**Product brief: long-nose locking pliers**

**Who and why**
- Mechanics, fitters and home repairers need to hold small parts in tight places and then take the hand away.
- Ordinary long-nose pliers let go when the hand relaxes.

**What it must do**
- Lock at any tip gap from closed to 45 mm, with no steps between settings.
- Lock with 2,000 N at the tips from a one-hand squeeze of at most 200 N.
- Once locked, pass the usual proof test: 2,000 N spreading the tips without letting go.
- Come free with the hand that holds it.
- Hold pins, nails and springs at the tips, flat work of 3 to 5 mm along the jaws, and bars and nuts of about 10 mm.
- Cut soft steel wire up to 1.5 mm.

**Size and mass**
- The closed tips must enter an opening 6 mm wide and 7 mm high.
- The jaws must reach 40 mm deep into a slot 10 mm wide.
- At most 185 mm long when closed, to suit a tool-roll pocket.
- At most 220 g.

**Environment**
- Workshops, vans and damp garages; oily and sweaty hands.
- It must not rust in a damp toolbox with an occasional wipe of oil.
- No electrical insulation is needed.

**Volume and cost**
- 200,000 a year.
- Factory cost of at most €5, packed.

**Open**
- Processes and suppliers are for engineering to propose.

The designer's answer:

**Two thousand newtons from one hand**

The hard numbers are 200 N in the hand, 2,000 N at the tips, and a grip that stays. I try a plain pivot first. In 185 mm, with 70 mm from pivot to tip, at most 115 mm is left behind the pivot. Even at the very end of the handle, 200 N gives 200 × 115 / 70 = 330 N, and it goes when the hand does. A clamp screw would reach the force, but needs many turns at every grip.

So I use a toggle. The moving jaw turns on the fixed handle. The front of the moving handle and a link form a strut from the jaw's lower corner to a stop in the fixed handle. Squeezing straightens the strut and shuts the jaw. When the middle rivet has passed the straight line by 0.5 mm, the work's own reaction keeps it there.

I set the jaw pivot 69 mm behind the tips and the front rivet 24 mm from the pivot. The strut's line passes 19.8 mm from the pivot, so the proof load puts 2,000 × 69.3 / 19.8 = 7.0 kN into it. That load sizes most of the tool.

**A gap without steps**

A toggle only grips hard as it comes straight, so the gap must be set finely. A slip joint with ten positions over 45 mm leaves 5 mm between them, and most work would be either loose or impossible to lock on. Instead the link's rear end bears on the tip of an M6 × 1 screw. Near closed, one turn moves the tips about 3 mm, and part of a turn sets the grip. The lead angle is 3.4 degrees, below the 5.7 degrees of friction at 0.1, so the setting stays.

The screw's 19 mm of locked travel opens the tips to 52 mm. The handle and link keep the same shape when locked, so the toggle is equally far past centre at every setting. The threaded collar is 6.8 mm long and is fully engaged at both ends of that travel.

An extension spring from jaw to fixed handle keeps the link on the screw. It is 29 mm long free and 41.8 mm fitted; at about 1.4 N/mm it pulls 18 N closed, and about 5 N with the tips widest.

**Slim noses, light handles**

Each nose grows from 5.5 mm wide at the tip to 9.5 mm at its root, and the two tips together are 5.7 mm high. With 4.5 mm tips and a straight back, the fixed nose would be worst about 9 mm behind the tip, where it would be 5.5 mm wide and 4.1 mm deep over the tooth root: 2,000 × 9 / (5.5 × 4.1² / 6) = 1,170 MPa, and nearer 1,300 MPa with its rounded edges. It would yield at about 2,300 N, which a strong hand passes.

So the tips nearly fill the 6 mm opening, and the fixed nose's back rises faster behind them. Its worst place is about 7 mm behind the tip, 6.1 mm wide and 4.2 mm deep: 2,000 × 7 / (6.1 × 4.2² / 6) = 780 MPa, and nearer 870 MPa with its rounded edges. The moving nose comes to about the same. That still calls for alloy steel. I choose 42CrMo4 at 50 HRC, which yields at about 1,500 MPa.

Cutting these noses from 10 mm plate means milling away both flanks of 400,000 jaws a year, which the €5 aim won't bear. They are drop forged lying flat, with 5 degrees of draft, and the straight teeth and cutter are broached across.

The handles are another matter. Two solid arms 100 mm long, 12 mm wide and 10 mm deep weigh 94 g each, which leaves 32 g for everything else. Channels pressed from 2 mm sheet are lighter and cheaper, and their two walls hold every rivet in double shear. I take 16MnCr5, which is soft for pressing and hardens in the same cycle as the jaws.

The fixed jaw's tang goes between the walls of its handle. Two rivets would be the simple joint, but above the moving jaw's eye there is only a strip of tang about 4 mm high, too little for a second one. I braze it with copper, at 0.02 mm a side, and a dimple in each wall locates it. Braze and dimples hold the fixed jaw in its handle, and their strength at proof load has still to be worked out. Brazing comes before hardening, since its heat would soften the jaw.

**What the jaws hold**

Each fine-toothed face leans 1.8 degrees from the line of the bite. The tips therefore meet first, and the faces come parallel at a gap of 3.9 mm, in the middle of the flat work. The two rows stand half a pitch apart and mesh, and their roots are rounded to 0.4 mm against cracks. Behind them, a pocket with coarse 2.15 mm teeth takes bars and nuts.

The wire cutter sits at the root, 13 to 22 mm ahead of the pivot, where the force is three to five times that at the tips. Blade and anvil stand 0.3 mm apart at the front when the tips touch; otherwise they would meet first and rob the tips. They shut as the noses flex. The corners at the cutter's foot and at the root of the moving jaw's eye are pulled open by clamping, so they get R1.

**Letting go with the same hand**

At proof load the strut presses on its stop with only about 7,000 × 0.51 / 26 = 140 N. Without a lever, the user would still have to pull the handle's tail outwards with nearly 60 N before friction, which a hand wrapped round both handles can't do.

I put a small lever in the moving handle. Its nose lies on the handle's floor, and a spur on the link lands on it: that is the toggle's stop. The spur touches 9 mm ahead of the lever's rivet, and a finger presses about 39 mm behind it, so the leverage starts at about 4 to 1. The lever needs no spring, because the spur pushes it back at the next closing.

**Small pieces**

The link is stamped from 3 mm C45 and hardened. A half-sheared peg keeps its end behind the lips of the fixed handle's slot. The lever is pressed from 1.5 mm sheet. The screw is cold headed, with rolled thread and knurl.

The pivots are headed shoulder rivets. The shank is hardened for wear and the thinner tail stays soft for setting. One size serves both jaw joints, which saves a tool and a stock item. Everything but the spring gets 8 µm of nickel.

The tails set the rivets' size. A 4 mm tail on the link rivet would carry 3.5 kN on 13.5 mm² at proof load, or 260 MPa in shear, about its limit. If it shears, the grip flies open. So the tail is 5 mm, on a 6 mm shank: 3,500 / 20.8 = 168 MPa. The jaw's pivot carries 8.0 kN, since the load at the tips adds to the strut's. Its tail is 5.5 mm, on a 6.5 mm shank: 4,000 / 25.1 = 160 MPa. The jaw's eye keeps about 2 mm of wall round that shank, at 4,000 / (2 × 6) = 330 MPa.

**Order of assembly**

1. Fit the fixed jaw to its handle, braze, tap the collar, harden and plate.
2. Rivet in the moving jaw and hook up the spring.
3. Lead the link's end in ahead of the slot's lips, slide it back, and wind in the screw.
4. Rivet the lever into the moving handle on the bench.
5. Bring that handle over jaw and link, and set the last two rivets.

**Against the brief**

- **Gap, 0 to 45 mm:** met, 0 to 52 mm without steps.
- **200 N for 2,000 N:** missed. I estimate 1,200 to 1,400 N at the tips from 200 N, and 330 to 400 N by hand for the full load. The slim nose and short handles cause it. The handles must take up most of the 20 mm of length still free, and the link rivet must sit closer to the front one, by a distance to be worked out; the jaws will then open less at each release.
- **Proof load of 2,000 N:** to be tested. The noses stay below yield in plain bending, but tooth roots will yield locally, and the corners at the cutter's foot come close; a strong hand can take them past it, so the jaws must become deeper there. The rivet tails reach their limit at about 2,000 × 260 / 168 = 3,100 N at the tips, and the noses yield at about 3,400 N. The force at the tips grows roughly as the squeeze to the power 2/3, so a strong hand of 500 N gives up to 2,000 × (500 / 330)^(2/3) = 2,600 N. Once 200 N gives 2,000 N, that hand will give 2,000 × (500 / 200)^(2/3) = 3,700 N and could shear a tail. Rivets and noses must then be sized again, by an amount to be worked out and tested. The link's end will bed in on the screw.
- **One-hand release:** to be tested. The finger force is an estimated 65 N after a 200 N squeeze, heavy for a pinch, and about 100 N at proof load, as it will be after every full squeeze once that gives 2,000 N. The lever must lengthen with the handle; nearly 20 mm more brings those 100 N back to about 100 × 39 / 59 = 66 N.
- **Flat work:** met; faces parallel at 3.9 mm and within two degrees from 3 to 5 mm.
- **Pins, nails and springs at the tips; bars and nuts; 1.5 mm wire:** to be tested.
- **Tip opening:** met at the tip, 5.5 by 5.7 mm; the jaws grow to 7 mm high about 2.4 mm further back, so they enter no deeper than that.
- **Slot:** met, 9.0 mm wide at 40 mm deep.
- **Length:** met, 165 mm closed; the longer handles must still end inside 185 mm.
- **Mass:** about 200 g estimated, to be weighed. Up to 20 mm more of both handles, about 100 mm² of steel, adds 16 g, the longer screw 4 g and the longer lever about 3 g. That makes 223 g, over the limit, so 3 g and any more steel in noses and rivets must be saved elsewhere, and the changed tool must be weighed too.
- **Rust:** to be tested; the spring has only oil, and must become stainless if it rusts.
- **Oily, sweaty hands:** to be tested on the knurled screw and the smooth lever, which needs ribs if a finger slips.
- **Cost:** not costed; quotes for 200,000 a year, packed, are needed before release. Pressed handles, forged jaws and the shared rivet serve it.

Other weak spots: on bare tips or very thin work the cutter shuts at an estimated 700 to 900 N and then takes part of the load; how much must be calculated, and the 0.3 mm gap set to suit. Repeated full squeezes on the very tips will in time crack the teeth, so their roots must become rounder or the noses deeper at the tips. A nose that snaps there can throw a splinter, so the wide tips, the deeper fixed nose and the rounded tooth roots have still to be proved by repeated squeezes at 2,000 N and by the hardest that a strong hand can give. The screw has no end stop and can be wound right out; a stop has still to be designed.

The model that follows doesn't have the longer handles and lever or the moved link rivet yet. The rivet tails, the noses and the fixed jaw's braze hold up its release until they pass their tests, because a break can hurt someone. So does the squeeze, which misses your 200 N.

design.py (build123d, millimetres) builds the pieces and their assembly, and ends with product, the parts list, where each made piece names the folder of its shop programs. Its other words: bodies: what moves as one, the first standing still; joins: how the copies of a body hold; joints: a tree, each at 0 in the pose drawn; after: joints that move first; holds_by: the pair that keeps a setting, or hand, or load; stops: copies that meet at the end of a range; loops: pins that close a linkage; springs: their two ends; order: each copy with the way it comes from, and how far; show: about six seconds of the product at work; stands: false if it is held, hung or bolted down; set: formed after fitting; yearly: how many are made in a year; spec: the ratings, loads, sizes and flows of such a product; turn: leaves its place by turning.

FILE: design.py
"""Long-nose locking pliers, closed and locked."""
from math import cos, dist, radians, sin, tan

from build123d import *


# Side view: x back along the screw's axis from the jaw's pivot, y up, z across. Outlines are lists of corners (x, y, radius).
# Locked, the link's rivet stands 0.5 above the line from the fork's rivet to the link's end: past centre.
JAW_PIN, FORK_PIN, LINK_PIN, LEVER_PIN = (0, 0), (-5.5, -23.5), (14.3, -15.1), (48.5, -21.7)
TIP, BITE_ANGLE = (-69.3, -7.3), 5.5
SPRING_EYE = (-0.5, -12.3)
AXIS_HEIGHT = 33.1

# Adjusting screw, M6 x 1 (ISO 261), with a diamond knurl
THREAD, PITCH = 6, 1
KNOB_X, KNOB_D, KNOB_H, KNOB_R = 91, 12, 4.8, 1
KNURL_COUNT, KNURL_DEPTH, KNURL_TWIST = 20, 0.4, 45
SCREW_L, SCREW_CHAMFER = 33, 0.6

# Shoulder rivets. A head is (diameter, height), a pin (shank, tail): the shank passes one wall and the piece that turns, the tail the other wall.
HEAD, LEVER_HEAD, HEAD_RIM, SET_FLAT = (8.5, 2), (5.4, 1.5), 0.3, 0.4  # the set head's flat, as a share of its diameter
JAW_RIVET, LINK_RIVET, LEVER_RIVET, PIN_PLAY = (6.5, 5.5), (6, 5), (3.5, 2.5), 0.15
HOLE, LINK_HOLE, LEVER_HOLE = (pin[0] + PIN_PLAY for pin in (JAW_RIVET, LINK_RIVET, LEVER_RIVET))

# Jaws, drawn from their tips along the line of the bite
TIP_W, NOSE_L = 5.5, 45.5
PLATE, ROOT_W = 6, 9.5
FLANK_SLOPE = (ROOT_W - TIP_W) / 2 / NOSE_L
DRAFT, PLATE_EDGE_R, NOSE_EDGE_R = 5, 1, 1
FINE_PITCH, FINE_COUNT, FACE_ANGLE, TIP_GAP, ROOT_R = 1.43, 21, 1.8, 0.02, 0.4
MESH = {1: 0.35, -1: 0.15}  # how far the upper and the lower teeth reach over the line of the bite at the tips
COARSE_FIRST, COARSE_PITCH, COARSE_COUNT = 33, 2.15, 6
POCKET_X, POCKET_DEPTH, POCKET_R = 40.3, 3.4, 20
CUTTER_FROM, CUTTER_TO, SHOULDER_X = 47.5, 56.3, 55
NOTCH_R = 1  # in the corners that clamping pulls open: at the cutter's foot, and at the root of the moving jaw's pivot eye
ANVIL_W, ANVIL_H, BLADE_W, BLADE_H = 2.4, 4.3, 0.2, 3.3
CUTTER_GAP = {1: 0.28, -1: 0.02}  # of anvil and blade at their front: a wedge that shuts all along once the empty tips carry 900 N
EYE_D, EYE_WEB, EYE_RECESS_D = 2, 2, 8
PANEL_AT, PANEL_L, PANEL_W, PANEL_DEPTH = (53.1, -8.4), 13, 4.9, 0.4
THROAT_TO, THROAT_GAP, BITE_STOCK, PLATE_FROM = 64.2, 0.5, 0.8, 32
SOCKET_X, SOCKET_Y, TANG_TO, CROWN_Y = 63.7, 6.6, 73.1, 14
TANG = [(SOCKET_X, -BITE_STOCK, 0), (SOCKET_X, SOCKET_Y, 5.8), (70, SOCKET_Y, 0), (70, 8.4, 0), (SHOULDER_X, 10.6, 0)]
TANG_BACK = [(SHOULDER_X - 1, SOCKET_Y, 0), (TANG_TO, SOCKET_Y, 0), (TANG_TO, CROWN_Y, 0), (SHOULDER_X - 1, CROWN_Y, 0)]
HEEL = [(70.8, -7.5, 4), (79.6, 2.6, 1.4), (75.3, 2.5, 1), (72.3, 6.1, 5.4), (THROAT_TO, 6.1, 5.2),
        (THROAT_TO, -0.3, NOTCH_R), (57, BITE_STOCK, 0)]
FIXED_BROW, MOVING_BROW = (38, 10.7, 0), (37, -10.6, 0)
FIXED_NOSE = [(0, -BITE_STOCK, 0), (NOSE_L, -BITE_STOCK, 0), (NOSE_L, 7.6, 7), FIXED_BROW, (17, 7.6, 60), (0, 2.5, 0)]
MOVING_NOSE = [(0, BITE_STOCK, 0), (0, -3.2, 0), (17, -7.3, 150), MOVING_BROW, (NOSE_L, -7.4, 7), (NOSE_L, BITE_STOCK, 0)]
FIXED_PLATE = [(PLATE_FROM, -BITE_STOCK, 0), *TANG, (SHOULDER_X, CROWN_Y, 0), FIXED_BROW, (PLATE_FROM, 7, 0)]
MOVING_PLATE = [(PLATE_FROM, BITE_STOCK, 0), (PLATE_FROM, -7, 0), MOVING_BROW, (46.4, -11.8, 6), (62.3, -31.5, 5.3), (68.5, -22, 5),
                (67, -16, 2), (71, -13, 3), *HEEL]

# Pressed channels: a form is the press tool's outline, open at OPEN; a side is the trimmed edge
SHEET, LEVER_SHEET, OPEN = 2, 1.5, 22
SIDE_PLAY, BRAZE_GAP = 0.1, 0.02  # a side: the moving jaw's play, and the gap that copper fills round the tang
FORK_HALF = PLATE / 2 + SIDE_PLAY + SHEET
TANG_T = 2 * (FORK_HALF - SHEET - BRAZE_GAP)

# Fixed handle, about the jaw's pivot
TUBE_HALF_H, BACK_R = 6.5, 4.6
NECK_FROM, NECK_X, NECK_R = 71.5, 75, 10
COLLAR_FROM, COLLAR_TO, COLLAR_D, COLLAR_FLATS = 78.5, 85.3, 9.4, 9.1  # drawn without the brazed seam in its underside
DIMPLE_AT, DIMPLE_R, DIMPLE_DEPTH = (-11.4, 1.4), 3, 0.6
TAB_ROOT, TAB_L = (34.5, 6.9), 6.5  # lanced with the dimples instead of in the flat
TAB_W, TAB_ANGLE, SLOT_W, SLOT_TO, COLLAR_BORE = 2, 45, 3.3, 75, 4.9
LIPS_FROM = 46  # they run on inside the walls to 43.5, under the furthest reach of the link's peg
FIXED_BACK = [(-20, 12.5, 0), (-6, 12.4, 80), (9, 10.6, 60), (22, 7.3, 40), (48, TUBE_HALF_H, 200), (90, TUBE_HALF_H, 0)]
FIXED_FORM = [*FIXED_BACK, (90, -TUBE_HALF_H, 0), (LIPS_FROM, -TUBE_HALF_H, 1), (LIPS_FROM - 9, -OPEN, 0), (-20, -OPEN, 0)]
FIXED_SIDE = [(-8.5, 14, 0), (-15.8, 11.9, 0), (-14.5, -0.8, 12), (-8.6, -9.7, 8), (7.5, -7.8, 0), (38, -4.5, 80), (47.3, -5, 3), (54, -7, 0),
              (COLLAR_TO, -7, 0), (COLLAR_TO, 14, 0)]

# Moving handle, about the fork's rivet. Its waist closes on the link, between the fork and the wide grip that takes the lever.
LINK_T, LINK_PLAY = 3, 0.2
GRIP_HALF, GRIP_R, GRIP_L, GRIP_END_R = 6, 5, 96.8, 5.5
WAIST_HALF, WAIST_R, WAIST_TO, GRIP_FROM = LINK_T / 2 + LINK_PLAY + SHEET, 3.6, 29.5, 40
FLOOR_FROM, JOGGLE_X, JOGGLE_L = 6.5, 7.6, 1.6
GRIP_RIVETS = [(FORK_PIN, JAW_RIVET, -1), (LINK_PIN, LINK_RIVET, -1), (LEVER_PIN, LEVER_RIVET, 1)]  # place, pin, and the side that it enters from
GRIP_FORM = [(-10, -13, 0), (9.5, -4, 40), (25, -0.6, 36), (43, -3, 80), (63, -8.3, 70), (85, -9.6, 150), (100, -9.5, 0), (100, OPEN, 0), (-10, OPEN, 0)]
GRIP_SIDE = [(-6.9, 2.5, 5.2), (-3.3, -6.5, 5.2), (5, -3.8, 0), (FLOOR_FROM, -5.5, 0), (FLOOR_FROM, -12, 0), (98, -12, 0), (98, -8.6, 0),
             (92.5, -5.4, 6), (69.5, -4.2, 20), (54.5, 7.1, 10), (45, 7.2, 30), (28, 13.1, 30), (16.5, 14, 12)]

# Release lever, about its rivet. Rows are (x, underside, half width, corner radius). Its nose lies on the handle's floor and cradles the link's spur.
LEVER_HALF, LEVER_R, LEVER_L, LEVER_END_R = GRIP_HALF - SHEET - 2 * SIDE_PLAY, 3, 44.6, 5
NOSE_TOP, LEVER_FROM = 1, -14
LEVER_NOSE = [(x, under, LEVER_HALF, LEVER_R) for x, under in [(-26, -0.6), (-18, -1.8), (-10, -3.05), (-2, -4.4), (6, -4.6)]]
LEVER_ROWS = [*LEVER_NOSE, (14, -3.8, LEVER_HALF, 3.2), (22, -2.8, 4.4, 3.9), (30, -1.4, 5.3, 4.9), (38, 0.3, 5.5, 5.2), (46, 1.9, 5.5, 5.2), (54, 3.4, 5.5, 5.2)]
LEVER_SIDE = [(LEVER_FROM, -7, 0), (45, -7, 0), (45, 3.2, 0), (29, 3.2, 25), (20, 1, 30), (9.5, 0.7, 12), (0, 4.6, 5), (-9, NOSE_TOP, 8), (LEVER_FROM, NOSE_TOP, 0)]

# Toggle link, about its rivet. Its round end bears on the screw's tip; a half-sheared peg keeps it behind the lips of the slot.
# The toe stops the opened handle before the peg can be drawn off the lips. The spur's curved foot meets the lever near its rivet,
# where the leverage breaks the lock, and rolls out along the nose for lift.
END_R, PEG_D, PEG_H = 4.2, 4, 1.4
LINK_END = (KNOB_X - SCREW_L - END_R, 0)
END_X, END_Y, END_CORNER = LINK_END[0] - LINK_PIN[0], LINK_END[1] - LINK_PIN[1], END_R / cos(radians(30))
ROUND_END = [(END_X + END_CORNER * cos(radians(a)), END_Y + END_CORNER * sin(radians(a)), END_R - 0.05) for a in range(-90, 151, 60)]
TOE = [(-10.7, 1.4, 1.5), (-2, -5.6, 6)]
SPUR = [(13.7, -3.1, 4), (22.8, -7.8, 15), (29.3, -8.7, 1.2), (23.5, -0.9, 2)]
LINK_SIDE = [*TOE, *SPUR, (23.7, 2.1, 2), (35.7, 10, 3), *ROUND_END, (13.2, 7.6, 5), (9.7, 8.5, 3), (-2.8, 4.6, 8)]

WIRE, SPRING_D, SPRING_COILS, SPRING_FREE = 0.7, 4.6, 29, 29
EYE_HOOK, TAB_HOOK = (SPRING_EYE[0] + WIRE / 2, SPRING_EYE[1] + 0.1), (38.3, 4.1)

# Travels: the toggle until the link's toe meets the handle's floor, the lever until it meets the handle's tail,
# the link's end until the jaw's heel meets the tang, with the tips 52 apart
TOGGLE_SWING, LEVER_SWING, LINK_TRAVEL = 65, 13, 19
RELEASED = 6.5  # the toggle's swing that clears the fully pressed lever; it crosses centre at 2

# Locked, the tips hold TIP_LOAD against being spread. HAND_FORCE locks them on about 1400 N, and about 65 N on the lever frees them again.
TIP_LOAD, HAND_FORCE = 2000, 200

JAWS = Pos(*TIP) * Rot(Z=BITE_ANGLE)
UPRIGHT = Pos(Z=AXIS_HEIGHT) * Rot(X=90)


def on_jaw(point):
    """A point of the side view as the jaws are drawn."""
    return tuple((JAWS.inverse() * Pos(*point)).position)[:2]


def seen_from(pin, point):
    return point[0] - pin[0], point[1] - pin[1]


def profile(corners):
    with BuildSketch(mode=Mode.PRIVATE) as sketch:
        Polygon(*[corner[:2] for corner in corners], align=None)
        for x, y, radius in corners:
            if radius:
                fillet(sketch.vertices().sort_by_distance((x, y, 0))[0], radius)
    return sketch.sketch


def bite(side):
    """What is cut from the upper (1) or lower (-1) jaw: 90 degree teeth with round roots, fine along the face and coarse round the pocket,
    then cutter and throat. The two jaws' fine teeth stand half a pitch apart, and mesh at the tips."""
    roots = [(x := (i + 1 + side / 4) * FINE_PITCH, FINE_PITCH / 2 - MESH[side] + x * tan(radians(FACE_ANGLE))) for i in range(FINE_COUNT)]
    roots += [(x := COARSE_FIRST + i * COARSE_PITCH, POCKET_DEPTH - (x - POCKET_X) ** 2 / (2 * POCKET_R)) for i in range(COARSE_COUNT)]
    line = [(-1, TIP_GAP, 0), (roots[0][0] - roots[0][1] + TIP_GAP, TIP_GAP, 0)]
    for (x0, y0), (x1, y1) in zip(roots, roots[1:]):
        line += [(x0, y0, ROOT_R), ((x0 + x1 + y0 - y1) / 2, (y0 + y1 - x1 + x0) / 2, 0)]
    x, y = roots[-1]
    crest, pivot, gap = y - COARSE_PITCH / 2, on_jaw(JAW_PIN)[0], CUTTER_GAP[side]
    line += [(x, y, ROOT_R), (x + COARSE_PITCH / 2, crest, 0), (CUTTER_FROM - crest, crest, NOTCH_R),
             (CUTTER_FROM, gap, 0), (CUTTER_TO, gap * (pivot - CUTTER_TO) / (pivot - CUTTER_FROM), 0),
             (CUTTER_TO + THROAT_GAP, THROAT_GAP, 0), (THROAT_TO, THROAT_GAP, NOTCH_R if side < 0 else 0),
             (THROAT_TO, -2 * BITE_STOCK, 0), (-1, -2 * BITE_STOCK, 0)]
    return profile([(x, side * y, radius) for x, y, radius in line])


def drafted(corners, height):
    with BuildPart(mode=Mode.PRIVATE) as slab:
        extrude(profile(corners), height, dir=(0, 0, 1))
        draft(slab.faces().filter_by(Axis.Z, reverse=True), Plane.XY, DRAFT)
    return slab.part


def half_jaw(side, nose, plate, thickness, cutter_w, cutter_h, stock, cutter_stock):
    """One side of a jaw's forging: tapered nose, plate and the cutter's bevel. Stock lies on the faces that are ground."""
    with BuildPart(mode=Mode.PRIVATE) as flank:
        add(drafted(nose, ROOT_W / 2 + 1))
        split(bisect_by=Plane((0, 0, TIP_W / 2 + stock), z_dir=(-FLANK_SLOPE, 0, 1)), keep=Keep.BOTTOM)
        rim = flank.faces().sort_by(Axis.Z)[-1].edges()
        fillet([edge for edge in rim if side * edge.center().Y > POCKET_DEPTH and edge.center().X < PLATE_FROM], NOSE_EDGE_R)
    with BuildPart(mode=Mode.PRIVATE) as half:
        add(drafted(plate, thickness / 2 + stock))
        rim = half.faces().sort_by(Axis.Z)[-1].edges()
        fillet([edge for edge in rim if side * edge.center().Y > 8], PLATE_EDGE_R)
        with BuildSketch(Plane((CUTTER_TO, 0, cutter_stock), x_dir=(0, 1, 0), z_dir=(1, 0, -tan(radians(DRAFT))))):
            Polygon((-side, cutter_w / 2), (0, cutter_w / 2), (2 * side * cutter_h, PLATE - cutter_w / 2), (-side, PLATE), align=None)
        extrude(amount=CUTTER_TO - NOSE_L + 1, dir=(-1, 0, 0), mode=Mode.SUBTRACT)
        add(flank.part)
    return half.part


def fixed_jaw_forging(stock=0):
    """The tang fills the handle's channel, so that the braze runs over its back as well as its sides."""
    with BuildPart() as jaw:
        add(drafted(TANG_BACK, TANG_T / 2))
        add(JAWS.inverse() * channel(FIXED_FORM, FORK_HALF, BACK_R, SHEET + BRAZE_GAP), mode=Mode.INTERSECT)
        add(half_jaw(1, FIXED_NOSE, FIXED_PLATE, TANG_T, ANVIL_W, ANVIL_H, stock, 0))
        with Locations((*on_jaw(DIMPLE_AT), FORK_HALF - SHEET - DIMPLE_DEPTH + DIMPLE_R)):  # pit for the handle's dimple
            Sphere(DIMPLE_R, mode=Mode.SUBTRACT)
        mirror(about=Plane.XY)
    return jaw.part


def moving_jaw_forging(stock=0):
    with BuildPart() as jaw:
        add(half_jaw(-1, MOVING_NOSE, MOVING_PLATE, PLATE, BLADE_W, BLADE_H, stock, stock))
        with BuildSketch(Plane.XY.offset(EYE_WEB / 2)), Locations(on_jaw(SPRING_EYE)):
            Circle(EYE_RECESS_D / 2)
        extrude(amount=PLATE / 2, taper=-2 * DRAFT, mode=Mode.SUBTRACT)
        mirror(about=Plane.XY)
        with BuildSketch(Plane.XY.offset(PLATE / 2 - PANEL_DEPTH)), Locations(PANEL_AT):
            SlotOverall(PANEL_L, PANEL_W)
        extrude(amount=PLATE / 2, taper=-2 * DRAFT, mode=Mode.SUBTRACT)
    return jaw.part


def make_fixed_jaw():
    with BuildPart() as jaw:
        add(fixed_jaw_forging())
        extrude(bite(1), ROOT_W, both=True, mode=Mode.SUBTRACT)
    return jaw.part


def make_moving_jaw():
    with BuildPart() as jaw:
        add(moving_jaw_forging())
        with BuildSketch():
            add(bite(-1))
            with Locations(on_jaw(JAW_PIN), on_jaw(FORK_PIN)):
                Circle(HOLE / 2)
            with Locations(on_jaw(SPRING_EYE)):
                Circle(EYE_D / 2)
        extrude(amount=ROOT_W, both=True, mode=Mode.SUBTRACT)
    return jaw.part


def channel(form, half, radius, wall):
    """The solid within a channel's outer face, or with a wall, within its inner face."""
    with BuildPart(mode=Mode.PRIVATE) as solid:
        with BuildSketch():
            add(profile(form))
            if wall:
                offset(amount=-wall, kind=Kind.INTERSECTION)
        extrude(amount=half - wall, both=True)
        rims = solid.faces().filter_by(Axis.Z).edges()
        fillet([edge for edge in rims if abs(edge.tangent_at().X) > 0.1 and abs(edge.center().Y) < OPEN - 2 * SHEET], radius - wall)
    return solid.part


def fixed_form(wall=0):
    """The fixed handle's channel, closed to a tube at the rear and necked to the collar."""
    tube, collar, shift = TUBE_HALF_H + 0.1 - wall, (COLLAR_BORE if wall else COLLAR_D) / 2, wall / 4
    with BuildPart(mode=Mode.PRIVATE) as form:
        add(channel(FIXED_FORM, FORK_HALF, BACK_R, wall))
        with BuildSketch():
            add(profile([(NECK_FROM, tube, 0), (NECK_X - shift, tube, NECK_R - wall), (COLLAR_FROM - shift, collar, 1 + wall), (KNOB_X, collar, 0),
                         (KNOB_X, OPEN, 0), (NECK_FROM, OPEN, 0)]))
        revolve(axis=Axis.X, mode=Mode.SUBTRACT)
        with Locations(*[(COLLAR_FROM, 0, side * (COLLAR_FLATS + SHEET) / 2) for side in (1, -1)]):
            Box(OPEN, OPEN, SHEET, align=(Align.MIN, Align.CENTER, Align.CENTER), mode=Mode.SUBTRACT)
    return form.part


def link_slot():
    with BuildPart(mode=Mode.PRIVATE) as slot, Locations((SLOT_TO, -TUBE_HALF_H)):
        Box(SLOT_TO, TUBE_HALF_H, SLOT_W, align=(Align.MAX, Align.CENTER, Align.CENTER))
    return slot.part


def rivet_holes(pin, side):
    """The holes in a channel's two walls: the shank's on that side, the tail's on the other."""
    with BuildPart(mode=Mode.PRIVATE) as holes:
        for size, way in zip(pin, (side, -side)):
            with Locations((0, 0, way * OPEN / 2)):
                Cylinder((size + PIN_PLAY) / 2, OPEN)
    return holes.part


def fixed_channel():
    """The fixed handle before its tab and dimples are pushed in."""
    with BuildPart() as handle:
        add(fixed_form())
        add(fixed_form(SHEET), mode=Mode.SUBTRACT)
        extrude(profile(FIXED_SIDE), OPEN, both=True, mode=Mode.INTERSECT)
        add(link_slot(), mode=Mode.SUBTRACT)
        with BuildSketch(Plane.YZ.offset(COLLAR_TO)):
            Circle(THREAD / 2)  # tapped M6 x 1
        extrude(amount=NECK_FROM - COLLAR_TO, mode=Mode.SUBTRACT)
        add(rivet_holes(JAW_RIVET, 1), mode=Mode.SUBTRACT)
    return handle.part


def make_fixed_handle():
    with BuildPart() as handle:
        add(fixed_channel())
        with Locations(TAB_ROOT):
            Box(TAB_L, 3 * SHEET, TAB_W, align=(Align.MIN, Align.CENTER, Align.CENTER), mode=Mode.SUBTRACT)
            Box(TAB_L, SHEET, TAB_W, rotation=(0, 0, -TAB_ANGLE), align=(Align.MIN, Align.MAX, Align.CENTER))
        for flip in (0, 180):  # each wall is dimpled into the jaw's tang
            with Locations(Pos(*DIMPLE_AT) * Rot(X=flip) * Pos(Z=DIMPLE_DEPTH - DIMPLE_R - FORK_HALF)):
                with Locations((0, 0, SHEET)):
                    Sphere(DIMPLE_R, arc_size1=45, align=None)
                Sphere(DIMPLE_R, mode=Mode.SUBTRACT)
    return handle.part


def grip_form(wall=0):
    """The moving handle's channel: fork, joggle, waist, and a flowing ramp out to the grip."""
    step, third = JOGGLE_X - 0.4 * wall, (GRIP_FROM - WAIST_TO) / 3

    def length(start, end, half, radius):
        return channel(GRIP_FORM, half, radius, wall) & Pos(X=(start + end) / 2) * Box(end - start, 3 * OPEN, OPEN, mode=Mode.PRIVATE)

    def ends(solid):
        return solid.faces().filter_by(Plane.YZ).sort_by(Axis.X)

    fork = length(-OPEN, step, FORK_HALF, WAIST_R)
    waist = length(step + JOGGLE_L, WAIST_TO, WAIST_HALF, WAIST_R)
    grip = length(GRIP_FROM, GRIP_L + OPEN, GRIP_HALF, GRIP_R)
    ramp = [length(WAIST_TO + i * third, GRIP_FROM, WAIST_HALF + share * (GRIP_HALF - WAIST_HALF), WAIST_R + share * (GRIP_R - WAIST_R))
            for i, share in ((1, 0.26), (2, 0.74))]
    with BuildPart(mode=Mode.PRIVATE) as form:
        add([fork, waist, grip])
        loft([ends(fork)[-1], ends(waist)[0]])
        loft([ends(waist)[-1], *[ends(part)[0] for part in (*ramp, grip)]])
    return form.part

def round_tail(length, half, radius):
    """A tail's outline seen from above."""
    return Plane.XZ * profile([(-OPEN, -half, 0), (length, -half, radius), (length, half, radius), (-OPEN, half, 0)])


def make_moving_handle():
    with BuildPart() as handle:
        add(grip_form())
        add(grip_form(SHEET), mode=Mode.SUBTRACT)
        extrude(profile(GRIP_SIDE), OPEN, both=True, mode=Mode.INTERSECT)
        extrude(round_tail(GRIP_L, GRIP_HALF + 0.5, GRIP_END_R), OPEN, both=True, mode=Mode.INTERSECT)
        with Locations((FLOOR_FROM, 0)):
            Box(OPEN, OPEN, 2 * (FORK_HALF - SHEET), align=(Align.MAX, Align.CENTER, Align.CENTER), mode=Mode.SUBTRACT)
        for place, pin, side in GRIP_RIVETS:
            with Locations(seen_from(FORK_PIN, place)):
                add(rivet_holes(pin, side), mode=Mode.SUBTRACT)
    return handle.part


def lever_form(wall=0):
    """The lever's channel, which widens to a dish."""
    with BuildPart(mode=Mode.PRIVATE) as form:
        for x, under, half, radius in LEVER_ROWS:
            with BuildSketch(Plane.YZ.offset(x)), Locations(((under + OPEN) / 2, 0)):
                RectangleRounded(OPEN - under - 2 * wall, 2 * (half - wall), radius - wall)
        loft()
    return form.part


def make_release_lever():
    with BuildPart() as lever:
        add(lever_form())
        add(lever_form(LEVER_SHEET), mode=Mode.SUBTRACT)
        extrude(profile(LEVER_SIDE), OPEN, both=True, mode=Mode.INTERSECT)
        extrude(round_tail(LEVER_L, GRIP_HALF, LEVER_END_R), OPEN, both=True, mode=Mode.INTERSECT)
        Cylinder(LEVER_HOLE / 2, OPEN, mode=Mode.SUBTRACT)
    return lever.part

def make_toggle_link():
    with BuildPart() as link:
        with BuildSketch():
            add(profile(LINK_SIDE))
            Circle(LINK_HOLE / 2, mode=Mode.SUBTRACT)
        extrude(amount=LINK_T / 2, both=True)
        with Locations((END_X, END_Y, PEG_H)):
            Cylinder(PEG_D / 2, LINK_T)
        with Locations((END_X, END_Y, PEG_H - LINK_T)):
            Cylinder(PEG_D / 2, LINK_T, mode=Mode.SUBTRACT)
    return link.part


def screw_blank():
    """The adjusting screw before it is knurled."""
    with BuildPart() as screw:
        Cylinder(KNOB_D / 2, KNOB_H, align=(Align.CENTER, Align.CENTER, Align.MIN))
        fillet(screw.edges().filter_by(GeomType.CIRCLE), KNOB_R)
        Cylinder(THREAD / 2, SCREW_L, align=(Align.CENTER, Align.CENTER, Align.MAX))
        chamfer(screw.edges().sort_by(Axis.Z)[0], SCREW_CHAMFER)
    return screw.part


def make_adjusting_screw():
    with BuildSketch(Plane.XY.offset(-0.1)) as vees, PolarLocations(KNOB_D / 2, KNURL_COUNT, start_angle=1):
        RegularPolygon(KNURL_DEPTH, 4)
    with BuildPart() as screw:
        add(screw_blank())
        for hand in (1, -1):
            add([Solid.extrude_linear_with_rotation(vee, (0, 0, 0), (0, 0, KNOB_H + 0.2), hand * KNURL_TWIST) for vee in vees.sketch.faces()], mode=Mode.SUBTRACT)
    return screw.part


def rivet(pin, half, head):
    """A shoulder rivet as set, its made head up. The shoulder keeps the walls apart; the tail has swollen to fill its hole."""
    shank, tail, radius, height = pin[0] / 2, (pin[1] + PIN_PLAY) / 2, head[0] / 2, head[1]
    crown, flat = (0, half + height), (SET_FLAT * radius, -half - height)
    with BuildPart() as stud:
        with BuildSketch(Plane.XZ):
            with BuildLine():
                TangentArc(crown, (radius, half + HEAD_RIM), tangent=(1, 0))
                Polyline((radius, half + HEAD_RIM), (radius, half), (shank, half), (shank, SHEET - half), (tail, SHEET - half), (tail, -half),
                         (radius, -half), (radius, -half - HEAD_RIM))
                TangentArc(flat, (radius, -half - HEAD_RIM), tangent=(2, 1))
                Polyline(flat, (0, -half - height), crown)
            make_face()
        revolve(axis=Axis.Z)
    return stud.part


def make_jaw_rivet():
    return rivet(JAW_RIVET, FORK_HALF, HEAD)


def make_link_rivet():
    return rivet(LINK_RIVET, WAIST_HALF, HEAD)


def make_lever_rivet():
    return rivet(LEVER_RIVET, GRIP_HALF, LEVER_HEAD)


def make_spring():
    with BuildPart() as spring:
        with BuildSketch():
            Circle(SPRING_D / 2)
            Circle(SPRING_D / 2 - WIRE, mode=Mode.SUBTRACT)
        extrude(amount=dist(EYE_HOOK, TAB_HOOK))
    return spring.part


if __name__ == "__main__":
    jaw_rivet = make_jaw_rivet()
    along_spring = Plane(EYE_HOOK, x_dir=(0, 0, 1), z_dir=seen_from(EYE_HOOK, TAB_HOOK)).location
    assembly = Compound(children=[
        UPRIGHT * make_fixed_handle(),  # Fixed handle-1
        UPRIGHT * JAWS * make_fixed_jaw(),  # Fixed jaw-1
        UPRIGHT * JAWS * make_moving_jaw(),  # Moving jaw-1
        UPRIGHT * Pos(*FORK_PIN) * make_moving_handle(),  # Moving handle-1
        UPRIGHT * Pos(*LINK_PIN) * make_toggle_link(),  # Toggle link-1
        UPRIGHT * Pos(*LEVER_PIN) * make_release_lever(),  # Release lever-1
        UPRIGHT * Pos(KNOB_X, 0) * Rot(Y=90) * make_adjusting_screw(),  # Adjusting screw-1
        UPRIGHT * along_spring * make_spring(),  # Spring-1
        UPRIGHT * Pos(*JAW_PIN) * jaw_rivet,  # Jaw rivet-1
        UPRIGHT * Pos(*FORK_PIN) * Rot(X=180) * jaw_rivet,  # Jaw rivet-2
        UPRIGHT * Pos(*LINK_PIN) * Rot(X=180) * make_link_rivet(),  # Link rivet-1
        UPRIGHT * Pos(*LEVER_PIN) * make_lever_rivet(),  # Lever rivet-1
    ])


def at(point):
    """A point of the side view in the upright tool."""
    return [point[0], 0, point[1] + AXIS_HEIGHT]


ACROSS, BEHIND, BACK, UP, DOWN = [0, -1, 0], [0, 1, 0], [1, 0, 0], [0, 0, 1], [0, 0, -1]
JAW_STEEL = "alloy steel 42CrMo4"
SHEET_STEEL = "case-hardening steel 16MnCr5"
RIVET_STEEL = "bolt steel 23MnB4"  # heading wire; the shank is hardened, and the tail stays soft for setting
LINK_STEEL, WIRE_STEEL = "steel C45", "bolt steel 23MnB4"
product = {
    "name": "Long-nose locking pliers",
    "yearly": 200000,
    "pieces": {
        "Fixed handle": {"folder": "fixed_handle", "material": SHEET_STEEL, "finish": "nickel", "set": True,
                         "threads": [{"male": False, "d": THREAD, "pitch": PITCH, "from": [COLLAR_TO, 0, 0], "to": [COLLAR_FROM, 0, 0]}]},
        "Fixed jaw": {"folder": "fixed_jaw", "material": JAW_STEEL, "finish": "nickel"},
        "Moving jaw": {"folder": "moving_jaw", "material": JAW_STEEL, "finish": "nickel"},
        "Moving handle": {"folder": "moving_handle", "material": SHEET_STEEL, "finish": "nickel"},
        "Toggle link": {"folder": "toggle_link", "material": LINK_STEEL, "finish": "nickel"},
        "Release lever": {"folder": "release_lever", "material": SHEET_STEEL, "finish": "nickel"},
        "Adjusting screw": {"folder": "adjusting_screw", "material": WIRE_STEEL, "finish": "nickel",
                            "threads": [{"male": True, "d": THREAD, "pitch": PITCH, "from": [0, 0, -SCREW_L], "to": [0, 0, -1.5 * PITCH]}]},
        "Spring": {"folder": "spring", "material": "spring steel", "finish": "steel"},
        "Jaw rivet": {"folder": "jaw_rivet", "material": RIVET_STEEL, "finish": "nickel", "set": True},
        "Link rivet": {"folder": "link_rivet", "material": RIVET_STEEL, "finish": "nickel", "set": True},
        "Lever rivet": {"folder": "lever_rivet", "material": RIVET_STEEL, "finish": "nickel", "set": True},
    },
    "bodies": {"frame": ["Fixed handle-1", "Fixed jaw-1", "Jaw rivet-1"], "jaw": ["Moving jaw-1"],
               "handle": ["Moving handle-1", "Jaw rivet-2", "Link rivet-1", "Lever rivet-1"],
               "link": ["Toggle link-1"], "lever": ["Release lever-1"], "screw": ["Adjusting screw-1"]},
    "joins": [["Fixed jaw-1", "Fixed handle-1", "braze"],  # copper, in a furnace, before hardening
              ["Jaw rivet-1", "Fixed handle-1", "stake"], ["Jaw rivet-2", "Moving handle-1", "stake"],
              ["Link rivet-1", "Moving handle-1", "stake"], ["Lever rivet-1", "Moving handle-1", "stake"]],
    "joints": [
        # The range is that of the locked jaws. With the toggle open the screw goes four turns further in, which preloads thin work;
        # beyond the other end it leaves the link and can be wound right out
        {"name": "adjust", "type": "screw", "on": "frame", "moves": "screw", "at": at((KNOB_X, 0)), "axis": BACK, "pitch": PITCH,
         "range": [0, 360 * LINK_TRAVEL / PITCH]},
        # The opened handle can also draw the link off the screw, up to 9 forward, where the lips still hold its peg
        {"name": "link", "type": "turn-slide", "on": "frame", "moves": "link", "at": at(LINK_END), "axis": BACK, "about": ACROSS, "range": [0, LINK_TRAVEL]},
        # At 0 the work's reaction holds the toggle past centre on its stop; only elsewhere does the hand hold it
        {"name": "toggle", "type": "hinge", "on": "link", "moves": "handle", "at": at(LINK_PIN), "axis": ACROSS, "range": [-TOGGLE_SWING, 0], "holds_by": "hand"},
        {"name": "jaw", "type": "hinge", "on": "frame", "moves": "jaw", "at": at(JAW_PIN), "axis": ACROSS},
        {"name": "release", "type": "hinge", "on": "handle", "moves": "lever", "at": at(LEVER_PIN), "axis": ACROSS, "range": [-LEVER_SWING, 0],
         "after": {"toggle": -RELEASED}, "holds_by": "hand"},
    ],
    "loops": [{"between": ["handle", "jaw"], "at": at(FORK_PIN), "axis": ACROSS},
              {"between": ["link", "screw"], "type": "ball", "at": at(LINK_END)}],
    "stops": [{"joint": "toggle", "at": 0, "between": ["Toggle link-1", "Release lever-1"]},
              {"joint": "toggle", "at": -TOGGLE_SWING, "between": ["Toggle link-1", "Moving handle-1"]},
              {"joint": "release", "at": 0, "between": ["Release lever-1", "Moving handle-1"]},
              {"joint": "release", "at": -LEVER_SWING, "between": ["Release lever-1", "Moving handle-1"]},
              {"joint": "adjust", "at": 0, "between": ["Moving jaw-1", "Fixed jaw-1"]}],
    "springs": [{"copy": "Spring-1", "from": ["jaw", at(EYE_HOOK)], "to": ["frame", at(TAB_HOOK)]}],
    "order": [
        {"put": ["Fixed jaw-1"]},
        {"put": ["Fixed handle-1"], "from": BACK, "travel": 25},
        {"put": ["Moving jaw-1"], "from": DOWN, "travel": 25},
        {"put": ["Jaw rivet-1"], "from": ACROSS, "travel": 20},
        {"put": ["Spring-1"], "from": DOWN, "travel": 25},
        {"put": ["Toggle link-1"], "turn": {"at": at(LINK_END), "axis": ACROSS, "angle": 50}, "path": [[-10, 0, 0], [-4, 0, -4], [0, 0, -20]]},
        {"put": ["Adjusting screw-1"], "from": BACK, "travel": SCREW_L},
        {"group": "grip", "steps": [{"put": ["Moving handle-1"]}, {"put": ["Release lever-1"], "from": UP, "travel": 20},
                                    {"put": ["Lever rivet-1"], "from": ACROSS, "travel": 20}]},
        {"put": ["@grip"], "from": DOWN, "travel": 30},
        {"put": ["Link rivet-1", "Jaw rivet-2"], "from": BEHIND, "travel": 20},
    ],
    "show": [{"move": {"adjust": 360 * turns, "toggle": -toggle, "release": -lever}, "seconds": seconds} for turns, toggle, lever, seconds in [
        (0, RELEASED, LEVER_SWING, 0.8), (0, TOGGLE_SWING, 0, 1), (4, TOGGLE_SWING, 0, 1.3), (4, 0, 0, 1.3), (0, 0, 0, 1.6)]],
    "stands": False,
    "spec": {"size": [165, None, None], "grams": 200,
             # A toggle gives this torque only as it straightens, not through its stroke: about 330 N by hand with work at the tips
             "work": [{"drive": "toggle", "by": "hand", "out": "jaw", "travel": 22, "newtons": round(TIP_LOAD * dist(TIP, JAW_PIN))}],
             "loads": [{"on": "Moving jaw-1", "newtons": TIP_LOAD, "way": DOWN, "at": at(TIP)},
                       {"on": "Fixed jaw-1", "newtons": TIP_LOAD, "way": UP, "at": at(TIP)},
                       {"joint": "toggle", "newtons": HAND_FORCE}]},
}
